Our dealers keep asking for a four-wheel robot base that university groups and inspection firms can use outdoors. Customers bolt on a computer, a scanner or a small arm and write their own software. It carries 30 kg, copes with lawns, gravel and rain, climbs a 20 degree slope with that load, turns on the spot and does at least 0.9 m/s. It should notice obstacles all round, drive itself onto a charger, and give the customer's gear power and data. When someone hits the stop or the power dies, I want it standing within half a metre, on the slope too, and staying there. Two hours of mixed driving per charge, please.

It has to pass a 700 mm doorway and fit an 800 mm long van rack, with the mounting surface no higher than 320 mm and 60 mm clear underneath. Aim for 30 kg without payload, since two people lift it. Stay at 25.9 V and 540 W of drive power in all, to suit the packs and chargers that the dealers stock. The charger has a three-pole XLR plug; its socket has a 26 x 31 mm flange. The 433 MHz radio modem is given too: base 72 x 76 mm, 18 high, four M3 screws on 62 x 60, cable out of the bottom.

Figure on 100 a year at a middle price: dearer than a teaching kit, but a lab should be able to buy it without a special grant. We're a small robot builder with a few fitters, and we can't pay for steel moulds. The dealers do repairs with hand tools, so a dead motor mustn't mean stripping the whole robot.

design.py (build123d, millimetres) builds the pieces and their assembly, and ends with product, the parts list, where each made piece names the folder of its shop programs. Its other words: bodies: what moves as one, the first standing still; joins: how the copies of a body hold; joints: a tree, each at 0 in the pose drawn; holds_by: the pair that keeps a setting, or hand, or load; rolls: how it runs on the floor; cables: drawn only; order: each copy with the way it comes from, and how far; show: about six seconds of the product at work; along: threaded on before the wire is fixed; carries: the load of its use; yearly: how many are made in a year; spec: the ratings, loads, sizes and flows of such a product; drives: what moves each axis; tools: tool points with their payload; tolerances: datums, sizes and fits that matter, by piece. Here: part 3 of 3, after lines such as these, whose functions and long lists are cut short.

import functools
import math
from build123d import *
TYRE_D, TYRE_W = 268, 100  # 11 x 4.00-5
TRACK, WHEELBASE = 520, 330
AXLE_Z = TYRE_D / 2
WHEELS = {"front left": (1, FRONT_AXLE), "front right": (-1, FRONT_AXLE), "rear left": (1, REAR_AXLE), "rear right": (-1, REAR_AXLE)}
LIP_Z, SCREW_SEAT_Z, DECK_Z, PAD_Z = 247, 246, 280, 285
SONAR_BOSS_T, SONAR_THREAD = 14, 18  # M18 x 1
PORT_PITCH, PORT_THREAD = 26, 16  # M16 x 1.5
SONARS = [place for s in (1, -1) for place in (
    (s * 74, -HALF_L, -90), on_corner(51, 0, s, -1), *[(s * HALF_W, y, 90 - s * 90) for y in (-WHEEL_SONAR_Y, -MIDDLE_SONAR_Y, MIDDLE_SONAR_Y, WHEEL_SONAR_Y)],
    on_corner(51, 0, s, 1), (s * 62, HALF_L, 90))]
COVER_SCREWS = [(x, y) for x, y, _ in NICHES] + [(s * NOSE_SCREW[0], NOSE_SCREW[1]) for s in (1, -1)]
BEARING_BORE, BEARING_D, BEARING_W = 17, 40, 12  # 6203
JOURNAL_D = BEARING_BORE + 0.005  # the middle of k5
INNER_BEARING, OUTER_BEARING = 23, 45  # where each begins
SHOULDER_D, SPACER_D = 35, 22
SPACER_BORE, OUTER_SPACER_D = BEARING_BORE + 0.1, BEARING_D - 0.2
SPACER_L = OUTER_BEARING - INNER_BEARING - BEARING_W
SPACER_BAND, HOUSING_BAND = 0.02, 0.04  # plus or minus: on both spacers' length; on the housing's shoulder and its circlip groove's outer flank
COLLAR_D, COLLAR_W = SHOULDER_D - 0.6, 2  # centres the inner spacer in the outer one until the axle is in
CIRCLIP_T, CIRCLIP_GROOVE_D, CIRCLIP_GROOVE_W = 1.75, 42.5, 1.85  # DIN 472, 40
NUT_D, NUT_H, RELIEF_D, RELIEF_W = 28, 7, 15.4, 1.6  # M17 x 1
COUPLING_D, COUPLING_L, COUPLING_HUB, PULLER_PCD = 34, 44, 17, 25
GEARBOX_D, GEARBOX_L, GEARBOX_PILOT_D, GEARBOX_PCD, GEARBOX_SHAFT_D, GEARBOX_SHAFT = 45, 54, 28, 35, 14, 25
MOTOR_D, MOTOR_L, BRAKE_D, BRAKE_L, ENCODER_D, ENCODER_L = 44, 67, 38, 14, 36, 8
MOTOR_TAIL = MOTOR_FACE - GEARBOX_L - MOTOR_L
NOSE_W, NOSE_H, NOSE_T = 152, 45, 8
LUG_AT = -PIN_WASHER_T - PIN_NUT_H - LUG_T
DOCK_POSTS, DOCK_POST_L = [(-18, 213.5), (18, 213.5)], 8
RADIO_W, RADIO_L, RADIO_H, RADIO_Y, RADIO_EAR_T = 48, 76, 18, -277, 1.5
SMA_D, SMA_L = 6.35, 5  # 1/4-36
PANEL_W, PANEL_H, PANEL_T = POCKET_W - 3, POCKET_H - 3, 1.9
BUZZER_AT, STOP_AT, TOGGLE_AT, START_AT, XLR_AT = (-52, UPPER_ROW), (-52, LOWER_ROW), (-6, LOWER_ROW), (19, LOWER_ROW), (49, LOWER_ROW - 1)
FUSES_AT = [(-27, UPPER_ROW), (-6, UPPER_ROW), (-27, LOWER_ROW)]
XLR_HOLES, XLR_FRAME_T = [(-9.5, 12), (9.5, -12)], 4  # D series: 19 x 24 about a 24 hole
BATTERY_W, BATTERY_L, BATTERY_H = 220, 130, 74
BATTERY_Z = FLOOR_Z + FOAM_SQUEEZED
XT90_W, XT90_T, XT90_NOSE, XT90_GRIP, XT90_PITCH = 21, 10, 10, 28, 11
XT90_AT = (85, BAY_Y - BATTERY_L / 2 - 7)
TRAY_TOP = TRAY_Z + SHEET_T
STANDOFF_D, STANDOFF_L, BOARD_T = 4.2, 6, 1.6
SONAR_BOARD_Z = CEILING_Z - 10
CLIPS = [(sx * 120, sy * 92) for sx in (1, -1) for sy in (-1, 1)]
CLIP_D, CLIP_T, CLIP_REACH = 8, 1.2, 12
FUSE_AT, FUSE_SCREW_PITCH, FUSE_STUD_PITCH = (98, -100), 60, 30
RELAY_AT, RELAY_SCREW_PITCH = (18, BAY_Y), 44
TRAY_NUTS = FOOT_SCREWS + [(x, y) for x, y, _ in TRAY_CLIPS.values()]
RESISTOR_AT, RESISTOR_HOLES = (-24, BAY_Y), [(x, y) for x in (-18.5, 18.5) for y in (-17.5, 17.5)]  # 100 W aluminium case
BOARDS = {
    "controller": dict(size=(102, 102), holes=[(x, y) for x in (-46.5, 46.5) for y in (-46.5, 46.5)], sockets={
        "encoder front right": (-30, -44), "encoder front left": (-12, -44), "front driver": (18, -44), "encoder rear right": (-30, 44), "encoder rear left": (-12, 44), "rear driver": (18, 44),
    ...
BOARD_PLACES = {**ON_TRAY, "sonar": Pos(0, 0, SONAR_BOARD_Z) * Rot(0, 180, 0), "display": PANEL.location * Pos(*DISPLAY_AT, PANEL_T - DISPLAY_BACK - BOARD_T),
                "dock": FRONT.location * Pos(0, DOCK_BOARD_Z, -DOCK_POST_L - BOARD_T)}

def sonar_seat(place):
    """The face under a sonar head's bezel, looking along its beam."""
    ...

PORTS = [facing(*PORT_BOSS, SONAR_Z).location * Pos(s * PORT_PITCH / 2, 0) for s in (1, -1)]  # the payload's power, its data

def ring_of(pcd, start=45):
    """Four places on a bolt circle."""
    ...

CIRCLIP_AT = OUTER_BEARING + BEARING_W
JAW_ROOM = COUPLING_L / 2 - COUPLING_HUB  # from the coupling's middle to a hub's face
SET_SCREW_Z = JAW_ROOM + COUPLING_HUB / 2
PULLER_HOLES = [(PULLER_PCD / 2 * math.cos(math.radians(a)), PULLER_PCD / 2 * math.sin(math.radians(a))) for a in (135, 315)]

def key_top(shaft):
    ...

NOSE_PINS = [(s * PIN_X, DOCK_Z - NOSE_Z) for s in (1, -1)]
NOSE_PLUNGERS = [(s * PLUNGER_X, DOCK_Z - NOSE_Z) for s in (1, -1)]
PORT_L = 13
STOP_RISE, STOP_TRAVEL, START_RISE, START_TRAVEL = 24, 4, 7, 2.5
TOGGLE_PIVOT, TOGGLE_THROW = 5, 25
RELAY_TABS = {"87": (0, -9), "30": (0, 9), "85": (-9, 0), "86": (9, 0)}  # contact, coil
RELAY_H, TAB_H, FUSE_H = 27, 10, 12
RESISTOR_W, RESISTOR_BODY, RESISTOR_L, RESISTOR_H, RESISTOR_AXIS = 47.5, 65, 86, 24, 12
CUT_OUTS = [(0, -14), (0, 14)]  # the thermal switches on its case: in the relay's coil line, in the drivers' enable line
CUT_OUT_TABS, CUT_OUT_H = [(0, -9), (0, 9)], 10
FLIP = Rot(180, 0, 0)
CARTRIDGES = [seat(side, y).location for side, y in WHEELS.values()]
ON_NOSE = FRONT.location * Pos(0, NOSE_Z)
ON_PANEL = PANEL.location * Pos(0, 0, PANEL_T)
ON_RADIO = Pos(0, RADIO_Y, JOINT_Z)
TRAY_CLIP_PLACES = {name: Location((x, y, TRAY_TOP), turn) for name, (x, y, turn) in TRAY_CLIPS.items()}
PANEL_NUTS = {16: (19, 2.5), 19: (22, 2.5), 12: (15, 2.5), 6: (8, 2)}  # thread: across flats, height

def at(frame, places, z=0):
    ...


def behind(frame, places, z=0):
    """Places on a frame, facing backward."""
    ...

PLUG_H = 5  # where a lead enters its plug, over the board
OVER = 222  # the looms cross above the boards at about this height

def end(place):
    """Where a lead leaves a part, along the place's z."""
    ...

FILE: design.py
def socket(board, name):
    place, spot = BOARD_PLACES[board], BOARDS[board.split()[-1]]["sockets"][name]
    if board in ("display", "dock"):  # their sockets are on the back
        return end(place * Pos(*spot, -PLUG_H) * FLIP)
    if board == "sonar" and name != "controller":  # entered from the side
        return end(place * Pos(spot[0] * 1.1, spot[1], BOARD_T + 3) * Rot(0, math.copysign(90, spot[0]), 0))
    return end(place * Pos(*spot, BOARD_T + PLUG_H))


def tab(place, deep, across=0, up=0):
    """A terminal behind the rear panel."""
    return end(ON_PANEL * Pos(place[0] + across, place[1] + up, -deep) * FLIP)


def upward(x, y, z):
    return end(Pos(x, y, z))


def cut_out_tabs(place):
    """The two tabs of a thermal switch on the brake resistor."""
    return [end(spot) for spot in at(Pos(*RESISTOR_AT, TRAY_TOP) * Pos(*place, RESISTOR_H), CUT_OUT_TABS, CUT_OUT_H)]


def lead(d, colour, start, stop, *via):
    """A cable from one end to the other, by way of points; a point's direction follows its neighbours unless it is given."""
    stops = [start[0], *[Vector(*point[:3]) for point in via], stop[0]]
    ways = [Vector(*point[3:]) if point[3:] else after - before for point, before, after in zip(via, stops, stops[2:])]
    through = [["chassis", [round(v, 1) for v in point], [round(v, 3) for v in way.normalized()]] for point, way in zip(stops, [start[1], *ways, -stop[1]])]
    return {"d": d, "finish": f"{colour} plastic", "through": through}


def hop(d, colour, start, stop, z=OVER):
    """A cable that rises from an upright plug, crosses at the height z and drops into another."""
    a, b = start[0], stop[0]
    flat = Vector(b.X - a.X, b.Y - a.Y, 0)
    u, r = flat.normalized(), min(25, flat.length / 2 - 1, z - max(a.Z, b.Z) - 2)

    def bend(p, way):
        turns = [(math.sin(math.radians(t)), math.cos(math.radians(t))) for t in (0, 45, 90)[::way]]
        return [(*Vector(p.X, p.Y, z - r + r * sin) + way * r * (1 - cos) * u, *Vector(0, 0, way * cos) + sin * u) for sin, cos in turns]

    return lead(d, colour, start, stop, *bend(a, 1), *bend(b, -1))


def shifted(plug, x=0, y=0):
    return plug[0] + Vector(x, y, 0), plug[1]


def clipped(name, way, across=0, up=0):
    """Two points that take a lead through a clip on the tray, toward the tail (way 1) or the nose (-1)."""
    x, y, z = (TRAY_CLIP_PLACES[name] * Pos(0, -CLIP_REACH, CLIP_T + CLIP_D / 2)).position
    return [(x + across, y + way * along, z + up, 0, way, 0) for along in (-7, 7)]


def sonar_leads():
    """Four leads pass side by side through each clip."""
    leads = []
    for k, place in enumerate(SONARS):
        sx, sy = (1 if k < 8 else -1), (-1 if k % 8 < 4 else 1)
        rank = k % 8 if sy < 0 else 7 - k % 8  # from the body's end toward its middle
        y = sy * (abs(CLIPS[0][1]) - CLIP_REACH + (1.4 if rank < 2 else -1.4))
        z = SONAR_BOARD_Z - CLIP_T - CLIP_D / 2 + (1.4 if rank % 2 else -1.4)
        x = abs(CLIPS[0][0])
        start = end(sonar_seat(place).location * Pos(0, 0, -22) * FLIP)
        down = [(sx * (x + 30 + 6 * rank), sy * 140, z - 4, 0, -sy, 0)] if rank < 3 else []
        through = [(sx * (x + 8), y, z, -sx, 0, 0), (sx * (x - 8), y, z, -sx, 0, 0)]
        leads.append(lead(2.4, "black", start, socket("sonar", f"sonar {k + 1}"), *down, *through))
    return leads


def drive_leads():
    leads = []
    for (name, (side, y)), cartridge in zip(WHEELS.items(), CARTRIDGES):
        board = name.split()[0] + " driver"
        motor, brake, encoder = [end(cartridge * Pos(0, y, MOTOR_TAIL + z) * Rot(-90, 0, 0)) for y, z in (
            (MOTOR_D / 2 + 2, 7), (BRAKE_D / 2 + 2, -BRAKE_L / 2), (ENCODER_D / 2 + 3, -BRAKE_L - ENCODER_L / 2))]
        bridge = "b" if side * y < 0 else "a"
        leads.append(hop(5, "black", motor, socket(board, f"motor {bridge}"), OVER - 4))
        leads.append(hop(3, "blue", brake, socket(board, f"brake {bridge}"), OVER + 2))
        leads.append(hop(3.5, "grey", encoder, socket("controller", f"encoder {name}"), OVER + 12 + 3 * side))
    return leads


def supply_leads():
    """6 mm2 from the battery to the relay; the plus pole of each XT plug is its second."""
    minus, plus = [upward(XT90_AT[0] + s * XT90_PITCH / 2, XT90_AT[1], BATTERY_Z + BATTERY_H + XT90_GRIP) for s in (-1, 1)]

    def from_pole(cable):
        """The lead goes on through the plug as its contact, down to the battery's pole."""
        body, (x, y, z), way = cable["through"][0]
        return {**cable, "through": [[body, [x, y, z - XT90_GRIP - XT90_NOSE], way], *cable["through"]]}

    studs = [upward(FUSE_AT[0] + s * FUSE_STUD_PITCH / 2, FUSE_AT[1], TRAY_TOP + FUSE_H + TAB_H) for s in (-1, 1)]
    relay = {pin: upward(RELAY_AT[0] + x, RELAY_AT[1] + y, TRAY_TOP + RELAY_H + TAB_H) for pin, (x, y) in RELAY_TABS.items()}
    lugs = [upward(RESISTOR_AT[0], RESISTOR_AT[1] + s * (RESISTOR_L / 2 - 2), TRAY_TOP + RESISTOR_AXIS + 2) for s in (1, -1)]
    cut_out = cut_out_tabs(CUT_OUTS[0])
    inlet, contacts, coil, dump = [socket("power", name) for name in ("battery", "contacts", "coil", "resistor")]
    return [
        from_pole(hop(4.5, "red", plus, studs[0], OVER + 2)), hop(4.5, "red", studs[1], shifted(inlet, x=3.6), OVER + 6), from_pole(hop(4.5, "black", minus, shifted(inlet, x=-3.6), OVER + 8)),
        hop(4.5, "red", shifted(contacts, y=-3.6), relay["87"], OVER + 22), hop(4.5, "red", relay["30"], shifted(contacts, y=3.6), OVER + 23),
        hop(3, "orange", shifted(dump, x=-2.5), lugs[0], OVER + 31), hop(3, "orange", shifted(dump, x=2.5), lugs[1], OVER - 8),
        hop(1.6, "blue", shifted(coil, y=-1.2), relay["86"], OVER + 12), hop(1.6, "blue", relay["85"], cut_out[0], OVER + 12), hop(1.6, "blue", cut_out[1], shifted(coil, y=1.2), OVER + 16),
        hop(6, "black", socket("power", "front driver"), socket("front driver", "supply")),
        hop(6, "black", socket("power", "rear driver"), socket("rear driver", "supply"), OVER + 1)]


def signal_leads():
    radio = end(ON_RADIO * Pos(0, 0, -8) * FLIP)
    pins = [end(place * Pos(-math.copysign(7, place.position.X), 0, -5.2) * FLIP) for place in at(ON_NOSE, NOSE_PINS, LUG_AT)]
    plungers = [end(place) for place in behind(ON_NOSE, NOSE_PLUNGERS, NOSE_T - 26)]
    loop = [(0, 63, 239, 0, 1, 0), (0, 150, 246, 0, 1, 0), (-22, 172, 246, -1, 0, 0), (-44, 150, 246, 0, -1, 0), (-56, 22, 240, -0.2, -1, 0), (-61, 2, 220, 0, 0, -1)]  # slack, so that the cover lifts
    return [
        *[hop(4.5, "grey", socket("controller", name), socket(name, "signal"), z) for name, z in (("front driver", OVER - 8), ("rear driver", OVER + 8))],
        lead(4.5, "grey", socket("power", "controller"), socket("controller", "power"), (84, 49, 209, 0, 0, 1), (62, 47, 231, -1, -0.1, 0), (-20, 38, 232, -1, -0.3, 0), (-50, -2, 222, -0.5, -1, -0.3), (-61, -20, 198, 0, 0, -1)),
        lead(4, "grey", socket("sonar", "controller"), socket("controller", "sonar"), *loop),
        lead(3.6, "grey", radio, socket("controller", "radio"), (-16, -262, 212, -1, 1, 0), (-120, -185, 194), *clipped("nose", 1, -1.9), (-156, -50, 208), (-153, -20, 213, 0.2, 1, 0)),
        lead(3.6, "grey", socket("dock", "controller"), socket("controller", "dock"), (-14, -285, 203), (-114, -185, 188), *clipped("nose", 1, 1.9), (-147, -66, 200), (-148, -39, 210, 0, 1, 0)),
        *[lead(1.8, "black", plunger, socket("dock", f"{name} plunger"), (s * 42.5, -306, 209, -s * 17, 0, 10)) for s, name, plunger in zip((1, -1), ("left", "right"), plungers)],
        *[lead(2.4, colour, pin, shifted(socket("power", "dock"), x=s * 2), (s * 20 + 6, -290, 198), (120 + s * 3, -185, 190), *clipped("charging", 1, s * 1.4), (143 + s * 2, -50, 205, -0.4, 1.4, 0))
          for s, colour, pin in zip((1, -1), ("red", "black"), pins)]]


def payload_leads():
    """From the cover's two sockets, each with a loop of slack, so that the cover lifts."""
    power, data = [end(place * Pos(0, 0, -18) * FLIP) for place in PORTS]
    return [
        lead(6, "black", power, socket("power", "outlet"), (-140, -50, 248, 0.3, -1, 0), (-100, -150, 248, 1, -1, 0), (0, -175, 250, 1, 0, 0), (110, -145, 248, 1, 1, 0), (155.5, -55, 240, 0, 1, -0.3), (155.5, -25, 208, 0, 0, -1)),
        lead(4.5, "grey", data, socket("controller", "user"), (-150, 45, 246, 0, 1, 0), (-150, 150, 240, 0, 1, 0), (-128, 172, 240, 1, 0, 0), (-106, 150, 238, 0, -1, 0), (-135, 45, 228, -0.5, -1, -0.1), (-149, 19, 204, 0, 0, -1))]


def panel_leads():
    loom = socket("power", "panel")
    bundle = [(2.6 * math.cos(k * math.pi / 4), 2.6 * math.sin(k * math.pi / 4)) for k in (0, 1, 7, 2, 6, 3, 5, 4)]

    def to_power(k, colour, start):
        """To the k-th pin of the power board's loom socket."""
        (across, up), pin = bundle[k], shifted(loom, x=3.96 * (3.5 - k))
        return lead(1.8, colour, start, pin, (start[0].X + 10, 240, start[0].Z + 8), (100 + 2 * across, 170, 187 + 3 * up), *clipped("panel", -1, across, up), (pin[0].X, 60, 207, 0, -1, 0))

    def from_stop(s, start, stop, *via):
        """From the stop button's second contact, through the display lead's clip."""
        return lead(1.8, "yellow", start, stop, (20, 232, 163 + 3 * s), (-55, 190, 182 + 2 * s), *clipped("display", -1, -2.3, s), *via)

    def link(start, stop, back=0):
        """A half loop between two terminals behind the panel."""
        a, b = start[0], stop[0]
        across, y = Vector(b.X - a.X, 0, b.Z - a.Z), min(a.Y, b.Y) - back - 2
        return lead(1.8, "red", start, stop, (a.X, y, a.Z, 0, -1, 0), (*Vector(a.X, y - min(across.length / 2, 15), a.Z) + across / 2, *across), (b.X, y, b.Z, 0, 1, 0))

    outlet, charge, logic = [[tab(place, 30, s * 2.5) for s in ways] for place, ways in zip(FUSES_AT, ((-1, 1), (1, -1), (-1, 1)))]
    toggle = [tab(TOGGLE_AT, PANEL_T + 13.9, 0, up) for up in (0, -4.7)]
    stop = [[tab(STOP_AT, 34, s * 3.5, up) for up in (4.5, -4.5)] for s in (-1, 1)]
    xlr = [tab(XLR_AT, 22, s * 4) for s in (1, -1)]
    cut_out, (feed, enable) = cut_out_tabs(CUT_OUTS[1]), [shifted(socket("controller", "stop"), y=s * 1.2) for s in (-1, 1)]
    wires = [("red", logic[1]), ("orange", toggle[0]), ("yellow", stop[0][0]), ("yellow", stop[0][1]), ("red", outlet[0]), ("red", outlet[1]), ("red", charge[1]), ("black", xlr[0])]
    return [
        *[to_power(k, colour, start) for k, (colour, start) in enumerate(wires)], link(logic[0], toggle[1]), link(xlr[1], charge[0], 8),
        from_stop(1, stop[1][0], enable, (-112, 80, 199), (-145, 49, 206.5, -0.5, -1, 0)),
        from_stop(-1, stop[1][1], cut_out[1], (-74, 88, 188), (-48, 52, 215), (-31, 35, 225, 1, -1, 0)), hop(1.8, "yellow", cut_out[0], feed, OVER + 24),
        lead(4.5, "grey", socket("display", "controller"), socket("controller", "display"), (-42, 240, 202), *clipped("display", -1, 1.3), (-70, 68, 220), (-64, 46, 223, 0.15, -1, -0.2)),
        *[link(tab(BUZZER_AT, 30, s * 3), shifted(socket("display", "buzzer"), x=-s), 2 + 2 * s) for s in (1, -1)],
        *[link(tab(START_AT, 32, s * 4.75), shifted(socket("display", "start"), x=-2 * s), 2 - 2 * s) for s in (1, -1)]]


# ---------------------------------------------------------------- Order of assembly

ABOVE, BELOW, AHEAD, ASTERN = (0, 0, 1), (0, 0, -1), (0, -1, 0), (0, 1, 0)
LEVER = (ON_PANEL * Rot(TOGGLE_THROW / 2, 0, 0)).z_axis.direction  # the main switch and its nut slide along its lever


def copies(name, count, k=0):
    """The k-th run of so many copies."""
    return [f"{name}-{k * count + n + 1}" for n in range(count)]


def put(what, way=None, travel=40):
    step = {"put": [what] if isinstance(what, str) else what}
    return {**step, "from": list(way), "travel": travel} if way else step


def group(name, *steps):
    return {"group": name, "steps": list(steps)}


def cartridge_steps(k, name, side):
    """The axle is pressed in against a tube on the inner bearing's inner ring, and the coupling's hub against the axle's own end, so that no ball takes the force."""
    out, inward, n = (side, 0, 0), (-side, 0, 0), k + 1
    bearing = lambda b: [f"Bearing inner ring-{2 * k + b}", f"Bearing outer ring-{2 * k + b}"]
    return [
        group(f"{name} axle", put(f"Axle-{n}"), put(f"Axle key-{n}", ABOVE, 10)),
        group(f"{name} motor", put([f"Gearbox-{n}", f"Gearbox shaft-{n}", f"Motor-{n}", f"Motor brake-{n}", f"Encoder-{n}"]), put(f"Motor key-{n}", ABOVE, 10), put(f"Motor plate-{n}", out),
              put(copies("Gearbox screw", 4, k), out), put(f"Coupling motor hub-{n}", out), put(f"Coupling set screw-{n}", ABOVE, 15), put(f"Coupling spider-{n}", out)),
        group(f"{name} cartridge", put(f"Axle housing-{n}"), put(bearing(1), out, 60), put(f"Outer spacer-{n}", out, 60), put(f"Bearing spacer-{n}", out, 60), put(bearing(2), out), put(f"Circlip-{n}", out), put(f"Shaft seal-{n}", out),
              put(f"@{name} axle", out, 90), put(f"Axle nut-{n}", inward, 60), put(f"Coupling axle hub-{n}", inward, 60), put(f"@{name} motor", inward), put(copies("Motor plate screw", 4, k), inward, 160),
              put(f"O-ring-{n}", inward, 190)),
        put(f"@{name} cartridge", out, 200), put(copies("Housing screw", 4, k), out, 80)]


ORDER = [
    put("Tub-1"),
    *[step for k, (name, (side, _)) in enumerate(WHEELS.items()) for step in cartridge_steps(k, name, side)],
    *[put(f"Vent membrane-{n}", (-side, 0, 0)) for n, side in ((1, 1), (2, -1))],
    put(copies("Battery foam", 2), ABOVE, 170), group("battery", put("Battery-1"), put("Battery end pad-1", (1, 0, 0)), put("Battery end pad-2", (-1, 0, 0))),
    group("strap", put("Battery strap-1"), put(["Strap pad-1", "Strap pad-3"], BELOW, 80), put("Strap pad-2", AHEAD, 20), put("Strap pad-4", ASTERN, 20)),
    put("@battery", ABOVE, 170), put("@strap", ABOVE, 160), put(copies("Strap screw", 4), ABOVE, 160),
    group("tray", put("Tray-1"), put(copies("Tray standoff", 16), BELOW), put(copies("Clinch nut", len(TRAY_NUTS)) + copies("Resistor nut", 4), BELOW), put(copies("Heat pad", 2), ABOVE),
          put(["Controller board-1", "Power board-1", *copies("Driver board", 2)], ABOVE), put(copies("Board screw", 16), ABOVE),
          put(["Main fuse-1", "Motor relay-1", "Brake resistor-1"], ABOVE), put(copies("Foot screw", 4) + copies("Resistor screw", 4), ABOVE)),
    put("@tray", ABOVE, 90), put(copies("Tray screw", 4), ABOVE, 80),
    group("display", put("Display board-1"), put(["Charge bar-1", "Blue lamp-1", "Green lamp-1", "Red lamp-1"], ASTERN)),
    group("rear panel", put("Rear panel-1"), put(copies("Display standoff", 3), ASTERN), put(["Panel gasket-1", "Display gasket-1"], AHEAD), put(copies("Panel spacer", 4), AHEAD),
          put(["Start body-1", "Start cap-1"], ASTERN), put("Panel nut M19-1", AHEAD), put(["Stop body-1", "Stop head-1"], ASTERN), put("Panel nut M16-1", AHEAD), put(["Buzzer-1", "Buzzer face-1"], ASTERN), put("Panel nut M16-2", AHEAD),
          *[step for n in (1, 2, 3) for step in (put(f"Fuse holder-{n}", ASTERN), put(f"Fuse holder nut-{n}", AHEAD))],
          {**put(["Main switch body-1", "Main switch lever-1"]), "path": [[0, -9.3, 0], list(-18 * LEVER)]}, {**put("Main switch nut-1"), "path": [[0, 7.2, 0], list(40 * LEVER)]},
          put(["Charging socket-1", "Charging socket insert-1"], ASTERN), put("Socket frame-1", AHEAD), put(copies("Socket screw", 2), ASTERN),
          put("@display", AHEAD), put(copies("Display board screw", 3), AHEAD)),
    put("@rear panel", ASTERN, 70), put(copies("Panel screw", 4), ASTERN),
    group("nose", put("Nose bracket-1"), put(copies("Nose dowel", 2), ASTERN), put("Window-1", AHEAD), put(copies("Dock switch", 2), AHEAD, 60), put(copies("Dock switch nut", 2), ASTERN),
          put(copies("Pin sleeve", 2), AHEAD), put(copies("Charging pin", 2), AHEAD, 60),
          *[put(copies(name, 2, k), ASTERN) for name, k in (("Pin washer", 0), ("Pin nut", 0), ("Ring lug", 0), ("Pin nut", 1), ("Dock board post", 0))],
          put("Dock board-1", ASTERN), put(copies("Dock board screw", 2), ASTERN), put("Nose seal-1", ASTERN)),
    put("@nose", AHEAD), put(copies("Nose screw", 2), AHEAD),
    put("Recess seal-1", ABOVE), put("Recess plate-1", ABOVE), put(copies("Recess plate screw", 4), ABOVE), put("Recess seal-2", ABOVE),
    put(["Radio-1", "Radio data plug-1", "Radio supply plug-1"], ABOVE), put(copies("Radio screw", 4), ABOVE),
    put(copies("Cable clip", 4, 1), ABOVE, 80), put(copies("Clip screw", 4, 1), ABOVE, 80), put("Battery plug-1", ABOVE, 90), put("Gasket-1", ABOVE),

    group("cover", put("Cover-1"), *[put(f"Sonar head-{k + 1}", sonar_seat(place).z_dir) for k, place in enumerate(SONARS)],
          put(["Payload power socket-1", "Payload data socket-1"], (-1, 0, 0)), put(copies("Socket cap", 2), (-1, 0, 0)),
          put("Sonar board-1", BELOW), put(copies("Sonar board screw", 4), BELOW), put(copies("Cable clip", 4), BELOW), put(copies("Clip screw", 4), BELOW)),
    put("@cover", ABOVE, 60), *[put(copies(name, len(COVER_SCREWS)), ABOVE, 60) for name in ("Cover screw seal", "Cover screw")],
    {**put("Aerial-1"), "path": [[0, SMA_L + 1, 0], [0, 0, 60]]},
    *[step for k, (side, _) in enumerate(WHEELS.values()) for step in (
        put([f"Rim-{k + 1}", f"Tyre-{k + 1}", f"Inner tube-{k + 1}"], (side, 0, 0), 80), put(copies("Wheel bolt", 4, k), (side, 0, 0), 70))]]


# ---------------------------------------------------------------- Product

BLUE = "#1e8cf0 paint"  # the pads, sonar faces, band, nose pad and rear frame are bare metal
GEARMOTOR = "planetary gear motor 45 mm, 24 V 135 W, 96:1, 75 rpm, 12 N m, with spring-applied brake (0.15 N m, coil 18 to 30 V) and 500-line encoder"
WHEEL = "pneumatic wheel 11 x 4.00-5, turf tyre and tube on a pressed steel rim, 100 kg"
COUPLING = "jaw coupling 34 x 44, steel hubs, keyed bores of 12 and 14 mm, spider 64 Shore D, 16 N m, 32 N m peak"
RADIO = "radio modem 433 MHz, 5 V 0.5 W, with SMA socket and plug-in terminals"
STOP = "emergency stop button 16 mm, 26 mm head, twist release, 2 NC"
START = "panel push button 19 mm, momentary, green, 3 A"
TOGGLE = "long-lever toggle switch M6, on-off, SPST, 3 A 30 V"
BUZZER = "panel buzzer 16 mm, 5 V 20 mA"
XLR = "XLR panel socket, 3-pole, D series, 10 A"


def made(folder, material, finish, **more):
    return {"folder": folder, "material": material, "finish": finish, **more}


def unit(name, material, finish, grams, *threads, **more):
    return {"bought": name, "material": material, "finish": finish, "grams": grams, **({"threads": list(threads)} if threads else {}), **more}


def thread(male, d, pitch, start, stop, x=0, y=0):
    return {"male": male, "d": d, "pitch": pitch, "from": [x, y, start], "to": [x, y, stop]}


def sma(male, y, z):
    return {"male": male, "d": SMA_D, "pitch": 0.706, "from": [0, y, z], "to": [0, y + SMA_L, z]}


def lock_nut(m, pitch):
    across, high = PANEL_NUTS[m]
    return unit(f"hex lock nut M{m}x{pitch}, {across} across flats, {high} high", "brass", "nickel", round(0.0085 * high * (0.866 * across ** 2 - math.pi * m ** 2 / 4), 1), thread(False, m, pitch, 0, high))


def standard(name, finish="stainless steel"):
    return {"bought": name, "finish": finish}


def spacer_bands(bore, sizes):
    """A spacer's length from one end, and a band for each of the diameters."""
    r = bore / 2 + 1
    return {"datums": [[r, 0, 0], [bore / 2, 0, SPACER_L / 2]],
            "features": [{"at": [r, 0, SPACER_L], "place": SPACER_BAND}, *[{"at": [d / 2, 0, SPACER_L / 2], "size": band} for d, band in sizes.items()]]}


def wheel_body(k):
    once = ("Tyre", "Inner tube", "Rim", "Axle", "Bearing spacer", "Axle nut", "Axle key", "Motor key", "Coupling axle hub", "Coupling spider", "Coupling motor hub", "Coupling set screw", "Gearbox shaft")
    return [f"{name}-{k + 1}" for name in once] + copies("Wheel bolt", 4, k) + copies("Bearing inner ring", 2, k)


def on_panel(place, z):
    return list((ON_PANEL * Pos(*place, z)).position)


HUB_THREAD = {"male": False, "d": 4, "pitch": 0.7, "from": [0, COUPLING_D / 2, SET_SCREW_Z], "to": [0, key_top("motor") + 0.3, SET_SCREW_Z]}
PORT_THREADS = thread(True, PORT_THREAD, 1.5, 0, -10), thread(False, 12, 1, PORT_L, PORT_L - 8)
ROLL = lambda front_left, front_right: dict(zip(WHEELS, (front_left, front_right, front_left, front_right)))

product = {
    "name": "Four-wheel skid-steered research robot base",
    "yearly": 100,
    "pieces": {
        "Tub": made("tub", "aluminium A356", BLUE),  # both castings are aged to T6 before they are milled
        "Cover": made("cover", "aluminium A356", BLUE),
        "Axle housing": made("axle_housing", "aluminium 6061-T6", "aluminium"),
        "Motor plate": made("motor_plate", "aluminium 6061-T6", "aluminium"),
        "Axle": made("axle", "alloy steel 42CrMo4", "zinc steel"),
        "Bearing spacer": made("bearing_spacer", "free-cutting steel 11SMnPb30", "steel"),
        "Outer spacer": made("outer_spacer", "free-cutting steel 11SMnPb30", "steel"),
        "Nose bracket": made("nose_bracket", "aluminium 6061-T6", "aluminium"),
        "Window": made("window", "acrylic", "#701018 plastic"),
        "Pin sleeve": made("pin_sleeve", "acetal (POM)", "#ddd5b0 plastic"),
        "Charging pin": made("charging_pin", "brass C360", "brass"),
        "Recess plate": made("recess_plate", "aluminium 5052-H32", "aluminium"),
        "Rear panel": made("rear_panel", "aluminium 5052-H32", "aluminium"),
        "Tray": made("tray", "aluminium 5052-H32", "aluminium"),
        "Battery strap": made("battery_strap", "aluminium 5052-H32", "aluminium"),
        "Battery foam": made("battery_foam", "foam", "black foam"),  # closed-cell EPDM
        "Battery end pad": made("battery_end_pad", "foam", "black foam"),
        **{name: made(name.lower().replace(" ", "_"), "foam", "black foam") for name in ("Strap pad", "Panel gasket", "Display gasket")},
        "Heat pad": made("heat_pad", "silicone", "grey rubber"),  # a heat-conducting gap filler of 30 Shore 00, too soft to bow the board
        **{f"{name.capitalize()} board": made(f"{name}_board", "FR4", "green plastic") for name in BOARDS},
        "Tyre": unit(WHEEL, "rubber", "black rubber", 950),
        "Inner tube": unit(WHEEL, "butyl rubber", "black rubber", 160),
        "Rim": unit(WHEEL, "steel", "#f2efe2 paint", 630),
        "Gearbox": unit(GEARMOTOR, "steel", "steel", 450, *[thread(False, 4, 0.7, 0, -8, x, y) for x, y in ring_of(GEARBOX_PCD, 0)]),
        "Gearbox shaft": unit(GEARMOTOR, "steel C45", "steel", 43),
        "Motor": unit(GEARMOTOR, "zinc steel", "black paint", 480),
        "Motor brake": unit(GEARMOTOR, "steel", "zinc steel", 70),
        "Encoder": unit(GEARMOTOR, "PA6", "black plastic", 15),
        "Coupling axle hub": unit(COUPLING, "steel C45", "blackened steel", 117, *[thread(False, 4, 0.7, JAW_ROOM, JAW_ROOM + 8, x, y) for x, y in PULLER_HOLES]),
        "Coupling motor hub": unit(COUPLING, "steel C45", "blackened steel", 112, HUB_THREAD),
        "Coupling spider": unit(COUPLING, "polyurethane rubber", "green rubber", 5),
        "Bearing inner ring": standard("BEARING 6203", "steel"),
        "Bearing outer ring": standard("BEARING 6203", "steel"),
        "Circlip": unit("bore circlip DIN 472 40 x 1.75, groove 42.5 x 1.85", "spring steel", "blackened spring steel", 5, flexible=True),
        "Shaft seal": unit("rotary shaft seal 25 x 40 x 7, type AS, nbr", "rubber", "black rubber", 12),
        "O-ring": standard("ORING 58x2", "black rubber"),
        "Axle nut": unit("self-locking slotted bearing nut M17x1, 28 x 7", "steel", "zinc steel", 18, thread(False, BEARING_BORE, 1, 0, NUT_H)),
        "Axle key": unit("parallel key DIN6885 A 4 x 4 x 16, steel C45", "steel C45", "bright steel", 1.9),
        "Motor key": unit("parallel key DIN6885 A 5 x 5 x 18, steel C45", "steel C45", "bright steel", 3.3),
        "Gasket": unit("EPDM sealing cord 2 mm, spliced to a ring", "rubber EPDM", "black rubber", 8),
        "Recess seal": unit("nitrile O-ring, 46 bore, 2 cord", "rubber NBR", "black rubber", 0.6),
        "Nose seal": unit("silicone O-ring, 102 bore, 2 cord, 50 Shore A", "silicone", "black rubber", 1.2),
        "Cover screw seal": unit("bonded seal M5, 5.7 x 9 x 1, nitrile", "stainless steel", "stainless steel", 0.3),
        "Vent membrane": unit("self-adhesive vent membrane 86 x 50, water-repellent polyester fleece", "PET", "black plastic", 1),
        "Sonar head": unit("sealed ultrasonic head 40 kHz, M18x1, with sealing ring, lead and plug", "PBT", "black plastic", 14, thread(True, SONAR_THREAD, 1, 0, -15)),
        "Payload power socket": unit("M12 panel socket, T-coded, 4-pole, 12 A, M16x1.5, with sealing ring, lead and plug", "brass", "nickel", 22, *PORT_THREADS),
        "Payload data socket": unit("M12 panel socket, A-coded, 5-pole, M16x1.5, with sealing ring, lead and plug", "brass", "nickel", 20, *PORT_THREADS),
        "Socket cap": unit("sealing cap for M12 sockets", "PA6", "black plastic", 2, thread(True, 12, 1, 0, -7)),
        "Cable clip": unit("nylon P-clip 8 mm, 10 wide, M4, black", "PA6", "black plastic", 0.8, flexible=True),
        "Dock switch": unit("sealed plunger switch M12 with rubber boot, 1 A", "PA6", "black rubber", 8, thread(True, 12, 1, 0, -14)),
        "Ring lug": unit("ring terminal M4, 1.5 mm2", "copper", "tinned", 0.8),
        "Dock board post": unit("male-female hexagon standoff M3 x 8 + 4, 5.5 across flats, brass", "brass", "brass", 1.7, thread(True, 3, 0.5, 0, -4), thread(False, 3, 0.5, DOCK_POST_L, DOCK_POST_L - 6)),
        "Radio": unit(RADIO, "aluminium", "aluminium", 90, sma(True, RADIO_L / 2, RADIO_H / 2)),
        "Aerial": unit("whip aerial 433 MHz on an angled SMA plug", "TPE", "black plastic", 8, sma(False, 0, 0)),
        "Radio data plug": unit(RADIO, "PA6", "#2f9a55 plastic", 6),
        "Radio supply plug": unit(RADIO, "PA6", "#d8304a plastic", 3),
        "Stop body": unit(STOP, "PA6", "black plastic", 10, thread(True, 16, 1, 0, -10)),
        "Stop head": unit(STOP, "PA6", "#d8383c plastic", 6),
        "Start body": unit(START, "aluminium", "aluminium", 14, thread(True, 19, 1, 0, -12)),
        "Start cap": unit(START, "PC", "#2e8b3a plastic", 1),
        "Buzzer": unit(BUZZER, "aluminium", "aluminium", 8, thread(True, 16, 1, 0, -10)),
        "Buzzer face": unit(BUZZER, "PA6", "black plastic", 1),
        "Fuse holder": unit("panel fuse holder M12, 6.3 A, with its 5 x 20 fuse", "bakelite", "black plastic", 6, thread(True, 12, 1, 0, -9)),
        "Main switch body": unit(TOGGLE, "brass", "nickel", 4, thread(True, 6, 0.75, -PANEL_T, 7)),
        "Main switch lever": unit(TOGGLE, "brass", "chrome", 1),
        "Charging socket": unit(XLR, "zinc", "nickel", 22),
        "Charging socket insert": unit(XLR, "PA6", "black plastic", 7),
        "Panel spacer": unit("aluminium round spacer M3 x 3.5, plain, outside 6", "aluminium", "aluminium", 0.2),
        "Socket frame": unit("M3 mounting frame for D series sockets", "zinc", "zinc steel", 9, *[thread(False, 3, 0.5, 0, -XLR_FRAME_T, u, v) for u, v in XLR_HOLES]),
        "Charge bar": unit("LED bar display, 10 segments, HDSP-4830", "PC", "dark grey plastic", 3),
        **{f"{colour.capitalize()} lamp": standard("LED 3", f"{colour} plastic") for colour in ("blue", "green", "red")},
        "Panel nut M16": lock_nut(16, 1), "Panel nut M19": lock_nut(19, 1), "Fuse holder nut": lock_nut(12, 1), "Dock switch nut": lock_nut(12, 1), "Main switch nut": lock_nut(6, 0.75),
        "Battery": unit("lithium-ion battery pack 7S, 25.9 V 20 Ah, 40 A, with protection board and thermistor", "PVC", "#1c3f8f plastic", 3300),
        "Battery plug": unit("XT90 plug, 45 A", "PA6", "yellow plastic", 9),
        "Main fuse": unit("MIDI fuse 40 A 32 V in a two-stud holder", "PA6", "black plastic", 35),
        "Motor relay": unit("power relay, coil 24 V, make contact 70 A, flange mount", "PA6", "black plastic", 40),
        "Brake resistor": unit("wirewound resistor 2.7 ohm 100 W in an aluminium case, with two thermal switches 80 C, gold contacts", "aluminium", "#c9a640 paint", 120),
        # The screws of wheels, cartridges, tray and recess are set with thread locker, which also seals those that pass through the tub
        "Cover screw": standard("ISO4762 M5x14"),
        "Wheel bolt": standard("ISO4762 M6x12", "blackened steel"),
        "Housing screw": standard("ISO4762 M6x20"),
        **{name: standard("ISO4762 M4x12") for name in ("Motor plate screw", "Nose screw")},
        "Gearbox screw": standard("ISO7380 M4x12"),
        **{name: standard("ISO7380 M4x10") for name in ("Strap screw", "Tray screw")},
        **{name: standard("ISO7380 M4x8") for name in ("Clip screw", "Foot screw", "Resistor screw")},
        "Panel screw": standard("ISO7380 M3x12"),
        "Socket screw": standard("ISO7380 M3x8"),
        **{name: standard("ISO7380 M3x6") for name in ("Board screw", "Sonar board screw", "Dock board screw", "Display board screw")},
        "Radio screw": standard("ISO7380 M3x10"),
        "Recess plate screw": standard("ISO10642 M3x10"),
        "Coupling set screw": standard("ISO4026 M4x8", "blackened steel"),
        "Nose dowel": standard("ISO2338 3x10"),
        "Pin washer": standard("NYLON M4", "white plastic"),
        "Pin nut": standard("ISO4032 M4", "brass"),
        "Tray standoff": standard("STANDOFF M3x6"),
        "Display standoff": standard("STANDOFF M3x8"),
        "Resistor nut": standard("CLINCH M4"),
        "Clinch nut": standard("CLINCH M4")},
    "bodies": {"chassis": ["Tub-1"], **{f"{name} wheel": wheel_body(k) for k, name in enumerate(WHEELS)},
               "stop head": ["Stop head-1"], "start cap": ["Start cap-1"], "switch lever": ["Main switch lever-1"]},
    "joins": [
        *[[f"Bearing inner ring-{n + 1}", f"Axle-{n // 2 + 1}", "press"] for n in range(8)],
        *[[f"Shaft seal-{n}", f"Axle housing-{n}", "press"] for n in (1, 2, 3, 4)],
        *[[f"Coupling axle hub-{n}", f"Axle-{n}", "press"] for n in (1, 2, 3, 4)],  # its grip bears the reversing torque, and the key stands by
        *[[copy, "Tray-1", "press"] for copy in copies("Tray standoff", 16) + copies("Clinch nut", len(TRAY_NUTS)) + copies("Resistor nut", 4)],
        *[[copy, "Rear panel-1", "press"] for copy in copies("Display standoff", 3)],
        *[[copy, "Nose bracket-1", "press"] for copy in copies("Nose dowel", 2)],
        *[[f"{name}-1", "Display board-1", "solder"] for name in ("Charge bar", "Blue lamp", "Green lamp", "Red lamp")],
        ["Charging socket insert-1", "Charging socket-1", "press"], ["Buzzer face-1", "Buzzer-1", "press"],  # as they are sold
        ["Battery plug-1", "Battery-1", "press"],  # its sprung contacts grip, and it pulls out by hand
        *[[copy, "Battery strap-1", "glue"] for copy in copies("Strap pad", 4)],  # self-adhesive
        *[[f"{name} gasket-1", "Rear panel-1", "glue"] for name in ("Panel", "Display")],  # self-adhesive
        ["Window-1", "Nose bracket-1", "glue"],  # with silicone, since the acrylic grows 0.2 more than its rebate
        *[[f"{pad}-{n}", base, "glue"] for pad, base in (("Battery foam", "Tub-1"), ("Vent membrane", "Tub-1"), ("Battery end pad", "Battery-1"), ("Heat pad", "Tray-1")) for n in (1, 2)]],  # self-adhesive
    # The spacers are of one length, so that the axle's nut doesn't load the balls and the circlip finds its groove free.
    "tolerances": {
        "Axle": {"features": [{"at": [JOURNAL_D / 2, 0, OUTER_BEARING], "size": "js5"}]},
        "Axle housing": {"features": [{"at": [(BEARING_D + d) / 4, 0, z], "place": HOUSING_BAND} for d, z in ((SHOULDER_D, INNER_BEARING), (CIRCLIP_GROOVE_D, CIRCLIP_AT + CIRCLIP_GROOVE_W))]},
        "Bearing spacer": spacer_bands(SPACER_BORE, {COLLAR_D: "js9"}),
        "Outer spacer": spacer_bands(SHOULDER_D, {OUTER_SPACER_D: "js9", SHOULDER_D: "JS9"})},
    "joints": [
        *[{"name": name, "type": "hinge", "on": "chassis", "moves": f"{name} wheel", "at": [side * TRACK / 2, y, AXLE_Z], "axis": [1, 0, 0]} for name, (side, y) in WHEELS.items()],
        {"name": "stop", "type": "slide", "on": "chassis", "moves": "stop head", "at": on_panel(STOP_AT, STOP_RISE), "axis": list(AHEAD), "range": [0, STOP_TRAVEL],
         "holds_by": ["Stop body-1", "Stop head-1"]},  # it latches, and a twist releases it
        {"name": "start", "type": "slide", "on": "chassis", "moves": "start cap", "at": on_panel(START_AT, START_RISE), "axis": list(AHEAD), "range": [0, START_TRAVEL]},
        {"name": "main switch", "type": "hinge", "on": "chassis", "moves": "switch lever", "at": on_panel(TOGGLE_AT, TOGGLE_PIVOT), "axis": [1, 0, 0], "range": [0, TOGGLE_THROW],
         "holds_by": ["Main switch body-1", "Main switch lever-1"]}],
    # 0.18 N m at 7,200 rpm and 6.4 A, through 96 : 1 at 70%: 12 N m at 75 rpm, which is 1.05 m/s; the controller limits the current to 10 A, which is 19 N m.
    # Each brake holds 0.15 x 96 = 14 N m at its wheel whenever its coil is dead.
    "drives": [{"joint": name, "by": [f"Gearbox-{k + 1}", f"Gearbox shaft-{k + 1}"], "rated": 12, "peak": 19, "speed": 450, "brake": True} for k, name in enumerate(WHEELS)],
    "tools": [{"on": "Cover-1", "at": [0, 0, PAD_Z], "payload_kg": 30}],
    "carries": [{"on": ["Cover-1"], "newtons": 300}],
    "rolls": {"along": list(AHEAD), "wheels": [[name, f"Tyre-{k + 1}"] for k, name in enumerate(WHEELS)]},
    # Rails
    #   battery, 25.9 V (21 to 29.4), 40 A: XT90 plug, main fuse, then the power board
    #   motor rail, 26 A rated and 40 A peak: the motor relay, then a 2.5 mm2 pair to each driver board. 47 ohm behind the stop button charge the rail first;
    #     the controller measures it, closes the relay within 2 V of the battery, and won't start if the rail stays up with the stop pressed (a welded contact)
    #   braking: above 31 V a chopper on the power board puts the brake resistor across the motor rail (11.5 A, 350 W). Its two thermal switches cut both sources of its heat:
    #     one in the relay's coil line takes the battery off; the other, in the drivers' enable line, closes the brakes, so that the motors stop feeding the rail
    #   logic rail, 2.1 A: 10 A fuse on the power board, lower panel fuse (3.15 A) and main switch, then the converters, 12 V 2 A (user) and 5 V 2 A (boards, encoders, sonar, radio)
    #   charging, 29.4 V 4 A: XLR socket by the right upper fuse (5 A), or charging pins by a 5 A fuse on the power board; a diode in each keeps the contacts dead
    #   user outlet, 25.9 V 5 A: from the motor rail, by a transistor that follows the relay, a 10 A fuse on the power board and the left upper fuse (5 A), so that stop and main switch cut it
    # Loads and inputs
    #   each motor: two half bridges of its axle's driver board, 10 A peak, by a 1.5 mm2 pair; no fans: the controller lowers the limit by the motor's I2t and by a thermistor in the tub's air
    #   each brake, 0.15 A: from the motor rail, by a transistor on its axle's driver board that follows the enable line, by a two-core lead
    #   each encoder: a timer input of the controller, by a four-core lead
    #   sixteen sonar heads: the sonar board, which reaches the controller by one CAN lead
    #   radio: RS-232 and 5 V from the controller
    #   payload: 25.9, 12 and 5 V from the power board's outlet, and RS-232 and CAN from the controller, each by a lead to its M12 socket in the cover
    #   infrared receivers and two dock switches: the dock board; buzzer, start button, charge bar and lamps: the display board
    # Cover, recess, cartridges, docking head and rear panel are sealed against rain; what seeps in or condenses leaves by the drains in the skids.
    "cables": supply_leads() + drive_leads() + signal_leads() + payload_leads() + panel_leads() + sonar_leads(),
    "order": ORDER,
    "show": [
        {"move": {"main switch": TOGGLE_THROW, "start": START_TRAVEL}, "seconds": 0.4}, {"move": {"start": 0}, "seconds": 0.2},
        {"move": {"roll": 850}, "seconds": 2}, {"move": {"roll": 0}, "seconds": 2},
        {"move": ROLL(200, -200), "seconds": 1.4}, {"move": {"stop": STOP_TRAVEL}, "seconds": 0.3}],
    "spec": {"size": [TRACK + TYRE_W, 700, PAD_Z], "volts": 25.9, "watts": 540, "loads": [{"joint": name, "newton_metres": 19} for name in WHEELS],
             "grams": 30000}}
